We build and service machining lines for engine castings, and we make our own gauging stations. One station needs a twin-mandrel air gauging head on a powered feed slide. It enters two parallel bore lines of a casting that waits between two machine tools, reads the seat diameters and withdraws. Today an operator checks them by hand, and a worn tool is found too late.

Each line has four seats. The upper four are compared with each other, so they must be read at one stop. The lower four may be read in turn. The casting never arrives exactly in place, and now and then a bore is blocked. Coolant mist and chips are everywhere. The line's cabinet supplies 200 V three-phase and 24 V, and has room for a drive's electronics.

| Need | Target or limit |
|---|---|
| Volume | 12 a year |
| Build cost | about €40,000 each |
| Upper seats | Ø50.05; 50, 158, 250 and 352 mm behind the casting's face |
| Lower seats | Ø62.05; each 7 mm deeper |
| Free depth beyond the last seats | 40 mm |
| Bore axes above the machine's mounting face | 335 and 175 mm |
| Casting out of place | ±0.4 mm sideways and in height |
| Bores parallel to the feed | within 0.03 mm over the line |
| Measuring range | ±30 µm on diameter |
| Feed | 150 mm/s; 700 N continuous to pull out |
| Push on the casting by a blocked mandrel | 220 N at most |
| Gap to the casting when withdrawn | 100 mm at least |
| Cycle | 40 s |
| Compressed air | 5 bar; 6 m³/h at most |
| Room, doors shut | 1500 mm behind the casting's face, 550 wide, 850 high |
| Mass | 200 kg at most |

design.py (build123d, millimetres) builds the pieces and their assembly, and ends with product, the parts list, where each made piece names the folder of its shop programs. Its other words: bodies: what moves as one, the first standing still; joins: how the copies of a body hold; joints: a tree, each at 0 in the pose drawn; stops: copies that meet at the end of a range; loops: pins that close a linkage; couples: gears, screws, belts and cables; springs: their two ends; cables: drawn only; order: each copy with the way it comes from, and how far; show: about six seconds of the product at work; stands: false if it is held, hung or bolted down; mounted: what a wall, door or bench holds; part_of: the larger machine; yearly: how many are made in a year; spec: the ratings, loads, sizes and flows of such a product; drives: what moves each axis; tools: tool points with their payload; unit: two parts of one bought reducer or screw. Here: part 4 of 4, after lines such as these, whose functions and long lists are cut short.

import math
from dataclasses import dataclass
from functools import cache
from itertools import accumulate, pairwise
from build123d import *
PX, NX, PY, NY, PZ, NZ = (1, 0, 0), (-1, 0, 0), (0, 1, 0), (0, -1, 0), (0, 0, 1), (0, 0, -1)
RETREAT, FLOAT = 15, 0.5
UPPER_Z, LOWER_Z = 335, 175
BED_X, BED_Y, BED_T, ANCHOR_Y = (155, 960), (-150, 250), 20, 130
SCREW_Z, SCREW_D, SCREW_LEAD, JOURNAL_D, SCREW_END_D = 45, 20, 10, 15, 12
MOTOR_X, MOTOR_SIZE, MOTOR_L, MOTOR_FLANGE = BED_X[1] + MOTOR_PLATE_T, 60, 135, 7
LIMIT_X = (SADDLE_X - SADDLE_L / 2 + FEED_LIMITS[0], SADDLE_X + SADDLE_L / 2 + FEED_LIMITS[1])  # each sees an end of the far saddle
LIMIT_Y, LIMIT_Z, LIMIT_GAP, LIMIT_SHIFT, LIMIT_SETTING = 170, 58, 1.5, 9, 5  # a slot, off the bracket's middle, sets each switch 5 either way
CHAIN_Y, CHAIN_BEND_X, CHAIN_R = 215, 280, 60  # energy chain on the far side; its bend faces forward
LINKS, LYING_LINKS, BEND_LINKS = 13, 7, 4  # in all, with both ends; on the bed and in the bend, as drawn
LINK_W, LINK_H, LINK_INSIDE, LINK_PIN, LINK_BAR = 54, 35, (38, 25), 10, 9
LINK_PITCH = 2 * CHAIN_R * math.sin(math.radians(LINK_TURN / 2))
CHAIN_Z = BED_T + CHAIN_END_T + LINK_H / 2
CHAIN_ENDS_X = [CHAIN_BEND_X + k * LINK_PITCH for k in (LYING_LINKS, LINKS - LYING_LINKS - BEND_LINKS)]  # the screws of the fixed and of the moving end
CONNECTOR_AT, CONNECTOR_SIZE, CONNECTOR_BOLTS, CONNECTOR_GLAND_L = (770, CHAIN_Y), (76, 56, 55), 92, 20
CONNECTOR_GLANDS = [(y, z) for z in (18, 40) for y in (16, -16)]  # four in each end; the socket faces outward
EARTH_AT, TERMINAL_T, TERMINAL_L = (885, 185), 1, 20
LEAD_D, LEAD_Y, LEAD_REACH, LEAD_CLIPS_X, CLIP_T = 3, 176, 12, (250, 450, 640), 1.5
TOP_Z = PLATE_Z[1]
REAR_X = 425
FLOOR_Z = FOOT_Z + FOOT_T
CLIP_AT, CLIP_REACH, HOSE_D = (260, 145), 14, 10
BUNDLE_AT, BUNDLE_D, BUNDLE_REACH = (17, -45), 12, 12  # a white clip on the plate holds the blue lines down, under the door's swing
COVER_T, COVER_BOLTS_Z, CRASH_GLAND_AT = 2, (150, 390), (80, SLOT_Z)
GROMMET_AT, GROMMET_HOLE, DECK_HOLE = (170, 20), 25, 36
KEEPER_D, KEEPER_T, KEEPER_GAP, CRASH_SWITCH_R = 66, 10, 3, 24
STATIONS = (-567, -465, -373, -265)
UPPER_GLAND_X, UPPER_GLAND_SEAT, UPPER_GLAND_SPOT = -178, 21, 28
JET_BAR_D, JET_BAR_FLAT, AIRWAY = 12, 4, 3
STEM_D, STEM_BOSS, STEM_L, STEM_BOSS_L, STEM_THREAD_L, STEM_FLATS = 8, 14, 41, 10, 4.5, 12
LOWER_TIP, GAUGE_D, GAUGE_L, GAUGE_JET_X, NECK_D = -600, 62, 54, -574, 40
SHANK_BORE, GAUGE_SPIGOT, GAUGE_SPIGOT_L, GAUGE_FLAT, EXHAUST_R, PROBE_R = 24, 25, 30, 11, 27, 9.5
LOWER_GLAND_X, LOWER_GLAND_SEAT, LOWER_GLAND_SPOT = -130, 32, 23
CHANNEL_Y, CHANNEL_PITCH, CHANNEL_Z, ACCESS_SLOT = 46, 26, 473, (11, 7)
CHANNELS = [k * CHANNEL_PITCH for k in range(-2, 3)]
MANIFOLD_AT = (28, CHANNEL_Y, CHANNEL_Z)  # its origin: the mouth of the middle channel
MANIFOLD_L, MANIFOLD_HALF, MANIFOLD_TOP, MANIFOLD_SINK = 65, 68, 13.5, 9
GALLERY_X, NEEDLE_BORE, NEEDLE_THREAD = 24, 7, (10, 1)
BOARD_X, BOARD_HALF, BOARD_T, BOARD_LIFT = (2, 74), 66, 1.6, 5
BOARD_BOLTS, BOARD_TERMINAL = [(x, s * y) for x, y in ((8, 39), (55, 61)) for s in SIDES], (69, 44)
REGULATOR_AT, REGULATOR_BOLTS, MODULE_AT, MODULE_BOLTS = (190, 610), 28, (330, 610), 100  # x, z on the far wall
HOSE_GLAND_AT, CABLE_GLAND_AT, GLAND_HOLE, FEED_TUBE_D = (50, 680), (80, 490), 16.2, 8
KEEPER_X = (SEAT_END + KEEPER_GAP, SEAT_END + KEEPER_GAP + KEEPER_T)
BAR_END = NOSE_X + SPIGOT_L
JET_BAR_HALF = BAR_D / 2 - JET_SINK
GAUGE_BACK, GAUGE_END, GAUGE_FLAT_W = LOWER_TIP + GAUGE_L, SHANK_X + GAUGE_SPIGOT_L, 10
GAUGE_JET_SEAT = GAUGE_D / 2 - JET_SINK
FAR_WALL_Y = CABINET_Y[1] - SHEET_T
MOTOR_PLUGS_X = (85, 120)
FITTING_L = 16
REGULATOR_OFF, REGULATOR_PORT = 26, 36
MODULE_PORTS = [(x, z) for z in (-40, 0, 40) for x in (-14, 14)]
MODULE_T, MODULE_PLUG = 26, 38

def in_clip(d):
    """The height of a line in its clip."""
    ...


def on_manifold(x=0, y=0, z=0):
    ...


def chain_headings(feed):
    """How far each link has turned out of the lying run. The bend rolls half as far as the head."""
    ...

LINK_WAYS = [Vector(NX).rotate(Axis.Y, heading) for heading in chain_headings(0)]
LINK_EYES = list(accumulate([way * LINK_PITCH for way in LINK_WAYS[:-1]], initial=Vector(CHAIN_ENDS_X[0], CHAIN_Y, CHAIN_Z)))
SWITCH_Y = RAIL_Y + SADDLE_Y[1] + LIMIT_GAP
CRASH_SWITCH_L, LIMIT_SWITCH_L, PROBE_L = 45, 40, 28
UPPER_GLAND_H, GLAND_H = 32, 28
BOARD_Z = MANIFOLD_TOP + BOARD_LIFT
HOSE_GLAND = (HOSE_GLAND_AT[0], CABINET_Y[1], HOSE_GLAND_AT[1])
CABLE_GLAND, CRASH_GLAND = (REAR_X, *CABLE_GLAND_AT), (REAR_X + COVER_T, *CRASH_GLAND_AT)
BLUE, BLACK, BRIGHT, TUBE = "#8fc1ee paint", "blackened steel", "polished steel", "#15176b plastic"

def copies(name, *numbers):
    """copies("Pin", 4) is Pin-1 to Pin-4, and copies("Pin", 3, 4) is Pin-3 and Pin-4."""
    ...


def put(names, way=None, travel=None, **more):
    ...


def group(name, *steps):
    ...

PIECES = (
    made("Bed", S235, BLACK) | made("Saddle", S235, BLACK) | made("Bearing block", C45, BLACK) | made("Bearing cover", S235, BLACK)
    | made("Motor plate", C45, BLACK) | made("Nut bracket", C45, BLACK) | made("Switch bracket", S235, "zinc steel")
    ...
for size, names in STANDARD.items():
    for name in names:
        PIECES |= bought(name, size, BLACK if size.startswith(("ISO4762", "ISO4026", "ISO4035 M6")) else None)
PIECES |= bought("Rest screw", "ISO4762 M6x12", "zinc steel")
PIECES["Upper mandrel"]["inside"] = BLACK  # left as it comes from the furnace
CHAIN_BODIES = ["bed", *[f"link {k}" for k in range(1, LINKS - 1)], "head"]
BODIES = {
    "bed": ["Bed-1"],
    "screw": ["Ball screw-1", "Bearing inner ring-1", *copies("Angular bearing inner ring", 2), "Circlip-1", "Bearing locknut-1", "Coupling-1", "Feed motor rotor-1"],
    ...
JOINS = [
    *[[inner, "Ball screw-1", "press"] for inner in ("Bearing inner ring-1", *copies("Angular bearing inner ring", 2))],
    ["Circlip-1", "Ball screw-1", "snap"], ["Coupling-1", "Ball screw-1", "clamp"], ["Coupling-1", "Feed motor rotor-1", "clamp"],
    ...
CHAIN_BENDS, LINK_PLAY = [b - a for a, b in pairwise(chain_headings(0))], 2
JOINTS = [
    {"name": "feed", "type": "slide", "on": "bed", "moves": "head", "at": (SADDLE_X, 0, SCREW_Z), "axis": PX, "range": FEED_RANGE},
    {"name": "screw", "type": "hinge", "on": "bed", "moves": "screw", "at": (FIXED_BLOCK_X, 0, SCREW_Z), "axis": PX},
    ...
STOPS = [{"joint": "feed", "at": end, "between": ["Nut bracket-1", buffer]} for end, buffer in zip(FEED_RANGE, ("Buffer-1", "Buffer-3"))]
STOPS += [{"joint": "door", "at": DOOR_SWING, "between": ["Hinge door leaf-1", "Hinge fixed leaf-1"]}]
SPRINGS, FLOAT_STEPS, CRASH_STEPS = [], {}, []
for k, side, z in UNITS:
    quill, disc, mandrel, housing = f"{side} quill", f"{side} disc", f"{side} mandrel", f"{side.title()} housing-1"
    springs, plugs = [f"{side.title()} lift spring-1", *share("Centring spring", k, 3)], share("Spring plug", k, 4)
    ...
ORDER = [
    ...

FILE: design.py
    group("ball screw", put(["Ball screw-1", "Ball nut-1"]), put("Nut bracket-1", NX, 120), put(copies("Ball nut screw", 4), PX, 30),
          put("@front block", NX, 80), put(["Bearing inner ring-1", "Bearing outer ring-1"], NX, 25), put("Circlip-1", NX, 15),
          put("Bearing cover-1", NX, 20), put(copies("Bearing cover screw", 4), NX, 20),
          put("@rear block", PX, 120), *[put([f"Angular bearing inner ring-{k}", f"Angular bearing outer ring-{k}"], PX, 70) for k in (1, 2)],
          put("Bearing cover-2", PX, 50), put(copies("Bearing cover screw", 5, 8), PX, 50), put("Bearing locknut-1", PX, 50), put("Coupling-1", PX, 25)),
    put("@ball screw", PZ, 80), put(copies("Block screw", 4), PZ, 90), put(copies("Nut bracket screw", 2), PZ, 45),
    put("Motor plate-1", PX, 20), put(copies("Motor plate screw", 2), PX, 35), put(["Feed motor-1", "Feed motor rotor-1"], PX, 45), put(copies("Motor screw", 4), PX, 150),
    put("Way cover-1", PZ, 70), put(copies("Way cover screw", 4), PZ, 20),
    put("Base connector-1", PZ, 70), put(copies("Connector screw", 2), PZ, 100),
    put(["Earth terminal-1", *copies("Lead clip", 3)], PZ, 20), put(["Earth screw-1", *copies("Lead clip screw", 3)], PZ, 20),
    group("housing", put("Foot-1"), put("Side wall-2", PZ, 20), put("Front wall-1", NY, 330), put("Bulkhead-1", NY, 330), put("Deck-1", PZ, 20), put("Side wall-1", NY, 110),
          put(copies("Plate dowel", 2), NX, 20), put(copies("Rest screw", 2), NX, 20)),
    put("@housing", PZ, 30), put(copies("Foot screw", 4), PZ, 50), put("Chain arm-1", PZ, 20), put(copies("Chain arm screw", 2), PZ, 45),
    put(["Chain fixed end-1", "Chain moving end-1"], PZ, 20), put(copies("Fixed end screw", 2) + copies("Moving end screw", 2), PZ, 50),
    *[put(link, in_place="opened") for link in copies("Chain link", LINKS - 2)],  # their cheeks spring over the pins
    group("plate", put("Front plate-1"), *FLOAT_STEPS["lower"], *FLOAT_STEPS["upper"], put(copies("Tie rod", 4), PX, 20)),
    put("@plate", NX, 390), put(copies("Tie rod washer", 4), PX, 120), put(copies("Tie rod nut", 4), PX, 120), *CRASH_STEPS,
    group("upper bar", put("Upper mandrel-1"), put("End plug-1", NX, 20),
          *[step for k, x in enumerate(STATIONS, 1) for step in (put(f"Jet bar-{k}", NY, 60), put(f"Jet-{2 * k - 1}", NY, 15), put(f"Jet-{2 * k}", PY, 15),
                                                                 put(f"Stem-{k}", PX, BAR_END - x + 10), put(f"Station fitting-{k}", PX, BAR_END - x))]),
    put("@upper bar", NX, 30), put("Upper collar-1", NX, 470), put("Upper gland-1", PZ, 20),
    put("Lower shank-1", NX, 30), put("Lower collar-1", NX, 470), put("Lower gland-1", NY, 20),
    group("air head", put("Lower head-1"), put("Jet-9", NY, 15), put("Jet-10", PY, 15), put("Head fitting-1", PX, 20), put("Temperature probe-1", PX, 50)),
    put("@air head", NX, 60), put("Head screw-1", NY, 25),
    group("converter", put("Manifold-1"), put("Gallery plug-1", PY, 15), put("Supply elbow-1", NY, 15), put(copies("Sensor O-ring", 6), PZ, 10),
          *[step for k in range(1, 6) for step in (
              group(f"needle {k}", put(f"Needle-{k}"), put(f"Needle O-ring-{k}", PX, 25)),
              group(f"venturi {k}", put(f"Venturi-{k}"), put(f"Venturi rear O-ring-{k}", NX, 12), put(f"Venturi inlet-{k}", NX, 10), put(f"Venturi front O-ring-{k}", NX, 10)),
              put(f"@venturi {k}", PX, 40), put(f"@needle {k}", NX, 40))],
          put(copies("Lock ring", 5), PX, 20), put(copies("Outlet fitting", 5), PX, 15), put("Slot gasket-1", NX, 10)),
    group("board", put("Converter board-1"), put(copies("Pressure sensor", 6), NZ, 10)),
    group("cabinet", put("Cabinet-1"), put(copies("Clinch nut", 3), path=[(40, 0, 0), (0, -60, 0)]), put("Cabinet floor-1", NZ, 35), put("Cabinet roof-1", PZ, 35)),
    put("@cabinet", PZ, 20),
    put("Grommet-1", path=[(0, 0, 40), (0, -200, 0)]), put(copies("Cabinet screw", 4), path=[(0, 0, 40), (0, -200, 0)]),
    put("@converter", path=[(40, 0, 40), (0, -220, 0)]), put(copies("Manifold screw", 2), path=[(0, 0, 75), (0, -200, 0)]),
    put(copies("Board spacer", 8), path=[(0, 0, 15), (40, 0, 0), (0, -200, 0)]), put("@board", path=[(0, 0, 15), (40, 0, 0), (0, -220, 0)]),
    put(copies("Board screw", 8), path=[(0, 0, 25), (40, 0, 0), (0, -200, 0)]),
    put(["Filter regulator-1", "IO module-1"], NY, 220), put(copies("Wall screw", 4), PY, 15),
    put("Gland-1", PY, 15), put("Gland-2", PX, 15), put("Gland nut-1", path=[(0, -15, 0), (30, 0, 0), (0, -200, 0)]), put("Gland nut-2", path=[(-50, 0, 0), (0, -200, 0)]),
    put(["Hose clip-1", "Bundle clip-1"], PZ, 20), put(["Hose clip screw-1", "Bundle clip screw-1"], PZ, 20), put("Door gasket-1", NY, 30),
    group("door", put("Door-1"), put(["Hinge fixed leaf-1", "Hinge door leaf-1"], NX, 20),
          put(["Latch housing-1", "Latch spindle-1"], NY, 40), put("Latch nut-1", PY, 40), put("Latch cam-1", PY, 20), put("Latch screw-1", PY, 20)),
    put("@door", path=[(-20, 0, 0), (0, -60, 0)]), put(copies("Hinge screw", 3), NX, 15),
    group("rear cover", put("Rear cover-1"), put("Crash gland-1", PX, 15), put("Gland nut-3", NX, 15)),
    put("@rear cover", PX, 20), put(copies("Rear cover screw", 4), PX, 20),
]


def run(body, *points):
    """Points of a line on one body; a pair is a point with its direction."""
    return [(body, *(p if len(p) == 2 else (p, None))) for p in points]


def line(d, finish, *runs):
    stations = [station for one in runs for station in one]
    places = [Vector(p) for _, p, _ in stations]
    ways = [Vector(way) if way else (places[k + 1] - places[k]).normalized() + (places[k] - places[k - 1]).normalized() for k, (_, _, way) in enumerate(stations)]
    return {"d": d, "finish": finish, "through": [[body, tuple(p), tuple(round(v, 3) for v in way.normalized())] for (body, _, _), p, way in zip(stations, places, ways)]}


TUBE_D, LANE_R, BUNDLE_Z = 4, 4.05, TOP_Z + in_clip(BUNDLE_D)
LANES = [(LANE_R * math.cos(math.radians(a)), LANE_R * math.sin(math.radians(a))) for a in (0, 60, 120, 180, 300, 240)]
# The blue lines run as a bundle through their clip, under the door into the gap beside the cabinet, under the deck and up through the grommet: middle, across, up, way.
TRUNK = [*[((BUNDLE_AT[0], BUNDLE_AT[1] + y, BUNDLE_Z), PX, PZ, NY) for y in (7, -7)], ((32, -78, 431), (0.7, 0.7, 0), PZ, None), ((70, -89, 427), PY, PZ, None),
         ((125, -78, 406), (-0.6, 0.8, 0), (0.3, 0, 0.95), None), ((163, -25, 382), NX, PZ, None), *[((*GROMMET_AT, z), NX, NY, PZ) for z in (412, 432)]]

ARCHES = [[(-177, 2, 466), (-165, 2, 496), (-120, 5, 493), (-63, 9, 480), (12, 2, 452)],
          [(-176, 0, 440), (-166, 3, 478), (-134, 12, 501), (-76, 20, 488), (6, -5, 456)],
          [(-175, -3, 432), (-164, -3, 463), (-135, 1, 486), (-81, 8, 483), (1, -8, 452)],
          [(-172, -1, 418), (-160, -3, 447), (-127, 0, 462), (-76, 3, 464), (-6, -9, 448)]]
IN_GLAND, IN_MANDREL = [(0, 3.2), (-3.2, 0), (0, -3.2), (3.2, 0)], (4.4, 0, -4.4, 0)
MODULE_PLUGS = [(MODULE_AT[0] + x, FAR_WALL_Y - MODULE_PLUG, MODULE_AT[1] + z) for x, z in MODULE_PORTS]
REGULATOR_Y = FAR_WALL_Y - REGULATOR_OFF


def trunk(lane, start=0):
    return [(tuple(Vector(p) + Vector(u) * LANES[lane][0] + Vector(v) * LANES[lane][1]), way) for p, u, v, way in TRUNK[start:]]


def to_channel(k):
    y, mouth = CHANNEL_Y + CHANNELS[k], MANIFOLD_AT[0] + MANIFOLD_L + FITTING_L
    return [(157, (y + GROMMET_AT[1]) / 2, CHANNEL_Z - 8), ((mouth + 4, y, CHANNEL_Z), NX), ((mouth - 10, y, CHANNEL_Z), NX)]


def to_module(port):
    x, y, z = MODULE_PLUGS[port]
    return [((x, y - 12, z), PY), ((x, y, z), PY)]


def upper_tube(k):
    mouth, (dx, dy) = STATIONS[k] + JET_BAR_FLAT + STEM_L + FITTING_L, IN_GLAND[k]
    over = [((x, IN_MANDREL[k], UPPER_Z + 10), PX) for x in (STATIONS[k + 1] - 2, UPPER_GLAND_X - 30)] + [((UPPER_GLAND_X + dx - 10, dy, UPPER_Z + 7), PX)] if k < 3 else []
    gland_way = [((UPPER_GLAND_X + dx, dy, UPPER_Z + UPPER_GLAND_SEAT + z), PZ) for z in (2, UPPER_GLAND_H + 6)]
    return line(TUBE_D, TUBE, run("upper mandrel", ((mouth - 10, 0, UPPER_Z), PX), ((mouth + 1, 0, UPPER_Z), PX), *over, *gland_way),
                run("head", *ARCHES[k], *trunk(k), *to_channel(k)))


def lower_way(x, dz, lane):
    """From the air head, along the shank and out through the gland."""
    return run("lower mandrel", ((x, 0, LOWER_Z + dz), PX), ((GAUGE_END + 20, 0, LOWER_Z + dz), PX), ((LOWER_GLAND_X - 20, 0, LOWER_Z + lane), PX),
               ((LOWER_GLAND_X, -20, LOWER_Z + lane), NY), ((LOWER_GLAND_X, -LOWER_GLAND_SEAT - GLAND_H - 4, LOWER_Z + lane), NY))


def from_connector(end, k, aside=0):
    """Out of one of the base connector's glands, in its front (-1) or its rear (1) end."""
    mouth, (y, z) = CONNECTOR_SIZE[0] / 2 + CONNECTOR_GLAND_L, CONNECTOR_GLANDS[k]
    return [((CONNECTOR_AT[0] + end * (mouth + x), CONNECTOR_AT[1] + y + aside, BED_T + z), (end, 0, 0)) for x in (-3, 8)]


def through_chain(lane):
    """Along the energy chain, from its fixed end, at this distance from its middle."""
    return [(body, tuple(eye + way * LINK_PITCH / 2 + Vector(0, lane, 0)), tuple(way)) for body, eye, way in zip(CHAIN_BODIES, LINK_EYES, LINK_WAYS)]


def out_of_chain(lane):
    return ((CHAIN_ENDS_X[1] + LINK_H / 2, CHAIN_Y + lane, CHAIN_Z + 2 * CHAIN_R), PX)


def limit_lead(x, end, k, *way):
    return line(LEAD_D, "black rubber", run("bed", *from_connector(end, k), *way, (x + 12 * -end, SWITCH_Y + LIMIT_SWITCH_L + 12, LIMIT_Z - 5), ((x, SWITCH_Y + LIMIT_SWITCH_L, LIMIT_Z), NY)))


def motor_lead(x, k, d, finish):
    (y, rise), z = CONNECTOR_GLANDS[k], SCREW_Z + MOTOR_SIZE / 2 + 7
    return line(d, finish, run("bed", *from_connector(1, k), (BED_X[1], CHAIN_Y + y, BED_T + rise), (MOTOR_X + x - 10, 130, z - 10), ((MOTOR_X + x, 20, z), NY), ((MOTOR_X + x, 9, z), NY)))


def crash_lead(side, z, s):
    """From the base connector through the chain and the rear cover, with slack for the retreat."""
    (y, level), lane = (CRASH_GLAND_AT[0], CRASH_GLAND_AT[1] + 2.2 * s), 2.5 * s
    return line(4, "black rubber", run("bed", *from_connector(-1, 0, lane)), through_chain(lane),
                run("head", out_of_chain(lane), (475, 200 + lane, 180 + lane), (505, 130, 230 + lane), ((CRASH_GLAND[0] + GLAND_H + 4, y, level), NX), ((REAR_X - 8, y, level), NX)),
                run(f"{side} quill", (392, (y + CRASH_SWITCH_R) / 2, (level + z) / 2), ((KEEPER_X[0] + CRASH_SWITCH_L, CRASH_SWITCH_R, z), NX)))


# The hose, the gauge cable and both crash leads cross the stroke side by side in the energy chain, and are tied to the combs at its ends.
# Supplies, all from the line's control cabinet through the base connector. That cabinet has their breakers, and its amplifier guards the motor against overload.
#   Earth: to the motor on its power cable, and to the bed on a lead and screw of its own. The head carries 24 V only, and is bonded by the gauge cable's screen.
#   200 V 3-phase, 2.8 A rated and 8.4 A peak, from the servo amplifier: feed motor, on the power cable (4 x 1 mm2). The emergency stop cuts it (safe torque off).
#   24 V 0.3 A from the safety relay: motor brake, on two more cores of the power cable.
#   5 V 0.15 A from the servo amplifier: absolute encoder, on the encoder cable.
#   24 V 0.02 A: both limit switches, each on its own lead to an overtravel input of the servo amplifier.
#   24 V 0.02 A: both crash switches, each on its own lead to a quick-stop input of the amplifier. A cut lead stops the feed too.
#   24 V 0.3 A and the fieldbus, on the gauge cable: I/O module. It feeds and reads the Pt100 and the converter board (24 V 0.1 A, RS-485).
#   5 V 0.05 A from the board's regulator: six pressure sensors, converter, controller and bus driver.
#   Air at 5 bar, on the black hose: filter regulator; 2.2 bar to the manifold; five blue tubes to the jets.
CABLES = [
    *[upper_tube(k) for k in range(4)],
    line(TUBE_D, TUBE, lower_way(GAUGE_END + 6, 0, -2),
         run("head", (-122, -97, 182), (-94, -122, 192), (-55, -142, 221), (-20, -150, 271), (-2, -148, 341), (22, -140, 392), (62, -127, 424), (90, -111, 432), (122, -94, 416),
             *trunk(5, 5), *to_channel(4))),
    line(3.5, TUBE, lower_way(GAUGE_END + 3, PROBE_R, 2),
         run("head", (-119, -88, 190), (-103, -96, 218), (-87, -90, 276), (-77, -73, 333), (-51, -37, 395), (-19, -12, 432), (8, -16, 438),
             *trunk(4), (200, 30, 510), (290, 45, 560), *to_module(0))),
    line(HOSE_D, "black rubber", run("bed", *from_connector(-1, 3)), through_chain(-12),
         run("head", out_of_chain(-12), (424, 186, 182), ((392, 163, 208), NX), *[((CLIP_AT[0] + dx, CLIP_AT[1] + CLIP_REACH, FLOOR_Z + in_clip(HOSE_D)), NX) for dx in (15, -15)],
             (130, 160, 170), (55, 160, 310), (41, 167, 381), (36, 180, 454), (26, 190, 592), (36, 186, 660),
             ((HOSE_GLAND[0], HOSE_GLAND[1] + GLAND_H + 3, HOSE_GLAND[2]), NY), ((HOSE_GLAND[0], HOSE_GLAND[1] - 10, HOSE_GLAND[2]), NY), (78, 72, 652),
             ((REGULATOR_AT[0] - REGULATOR_PORT - 4, REGULATOR_Y, REGULATOR_AT[1]), PX), ((REGULATOR_AT[0] - REGULATOR_PORT + 10, REGULATOR_Y, REGULATOR_AT[1]), PX))),
    line(FEED_TUBE_D, TUBE, run("head", ((REGULATOR_AT[0] + REGULATOR_PORT - 10, REGULATOR_Y, REGULATOR_AT[1]), PX), ((REGULATOR_AT[0] + REGULATOR_PORT + 3, REGULATOR_Y, REGULATOR_AT[1]), PX),
                      (262, 55, 585), (210, -15, 505), *[(tuple(on_manifold(GALLERY_X + x, -MANIFOLD_HALF - 13)), NX) for x in (45, 10)])),
    line(9, "black rubber", run("bed", *from_connector(-1, 2)), through_chain(12),
         run("head", out_of_chain(12), (480, 222, 215), (515, 150, 400), ((REAR_X + GLAND_H + 6, *CABLE_GLAND_AT), NX), ((REAR_X - 10, *CABLE_GLAND_AT), NX), (385, 45, 530), (362, 25, 620), *to_module(5))),
    line(5, "grey plastic", run("head", (tuple(on_manifold(*BOARD_TERMINAL, BOARD_Z + BOARD_T + 4)), PX), (140, 70, 502), (240, 20, 560), (295, 30, 605), *to_module(2))),
    crash_lead("upper", UPPER_Z, 1), crash_lead("lower", LOWER_Z, -1),
    motor_lead(MOTOR_PLUGS_X[0], 0, 8, "orange rubber"), motor_lead(MOTOR_PLUGS_X[1], 2, 6, "green rubber"),
    limit_lead(LIMIT_X[0], -1, 1, *[((x, LEAD_Y, BED_T + in_clip(LEAD_D)), NX) for x in (LEAD_CLIPS_X[-1] + 10, *LEAD_CLIPS_X[::-1], LEAD_CLIPS_X[0] - 20)], (192, 194, 32)), limit_lead(LIMIT_X[1], 1, 3),
    line(3.5, "#9db528 plastic", run("bed", *from_connector(1, 1), ((EARTH_AT[0] - TERMINAL_L + 3, EARTH_AT[1], BED_T + 2.5), PX))),
]


def floats(side, lift):
    return {"upper side float": side, "upper lift float": lift, "lower side float": -side, "lower lift float": -lift}


def rolled(feed):
    bends = [b - a for a, b in pairwise(chain_headings(feed))]
    return {"feed": round(feed, 2), **{f"chain {k + 1}": round(bends[k] - CHAIN_BENDS[k], 2) for k in range(1, LINKS - 3)}}


def feed_to(x, start):
    """In steps of less than a link."""
    steps = math.ceil(abs(x - start) / LINK_PITCH)
    return [{"move": rolled(start + (x - start) * k / steps), "seconds": round(abs(x - start) / steps / FEED_SPEED + 0.005, 2), "steady": True} for k in range(1, steps + 1)]


FEED_SPEED, BACK = 150, 330
SEATS = [x - STATIONS[0] for x in STATIONS[::-1]]
SHOW = [*feed_to(BACK, 0),
        *[{"move": rolled(BACK - give) | {f"{side} retreat": give}, "seconds": 0.25} for side in ("upper", "lower") for give in (RETREAT, 0)],
        *[step for x, start, way in zip(SEATS, [BACK, *SEATS], (1, -1, 1, 0)) for step in (*feed_to(x, start), {"move": floats(0.4 * way, -0.4 * way), "seconds": 0.2})]]

product = {
    "name": "Twin-mandrel air gauging head",
    "yearly": 12,
    "part_of": "gauging station of a machining line",  # the line's guard keeps hands off the slide
    "stands": False,
    "mounted": ["Bed-1"],
    "pieces": PIECES,
    "bodies": BODIES,
    "joins": JOINS,
    "joints": JOINTS,
    "stops": STOPS,
    "loops": [{"between": CHAIN_BODIES[-2:], "at": tuple(LINK_EYES[-1]), "axis": PY}],
    "springs": SPRINGS,
    "couples": [{"follows": "screw", "drive": "feed", "ratio": -360 / SCREW_LEAD, "between": ["Ball screw-1", "Ball nut-1"], "unit": True}],
    # 1.27 N m rated and 3.8 N m peak on a lead of 10 mm at 90 %; the amplifier limits the push to 200 N on entry
    "drives": [{"joint": "feed", "by": ["Feed motor-1", "Feed motor rotor-1"], "rated": 700, "peak": 2100, "speed": FEED_SPEED, "brake": True}],
    "tools": [{"on": "Upper mandrel-1", "at": (STATIONS[0], 0, UPPER_Z), "payload_kg": 0}, {"on": "Lower head-1", "at": (GAUGE_JET_X, 0, LOWER_Z), "payload_kg": 0}],
    "order": ORDER,
    "cables": CABLES,
    "show": SHOW,
    "spec": {
        "grams": 170000,
        "volts": 24,  # the gauge's supply; the feed motor has 200 V of its own
        "flows": [{"of": "air", "bar": 2.2, "in": tuple(on_manifold(GALLERY_X, 10 - MANIFOLD_HALF)), "out": tuple(on_manifold(MANIFOLD_L))},
                  {"of": "air", "bar": 2.2, "in": (STATIONS[0] + JET_BAR_FLAT + STEM_L, 0, UPPER_Z), "out": (STATIONS[0], -JET_BAR_HALF - 2, UPPER_Z)},
                  {"of": "air", "bar": 2.2, "in": (GAUGE_END, 0, LOWER_Z), "out": (GAUGE_JET_X, -GAUGE_JET_SEAT - 2, LOWER_Z)}],
    },
}
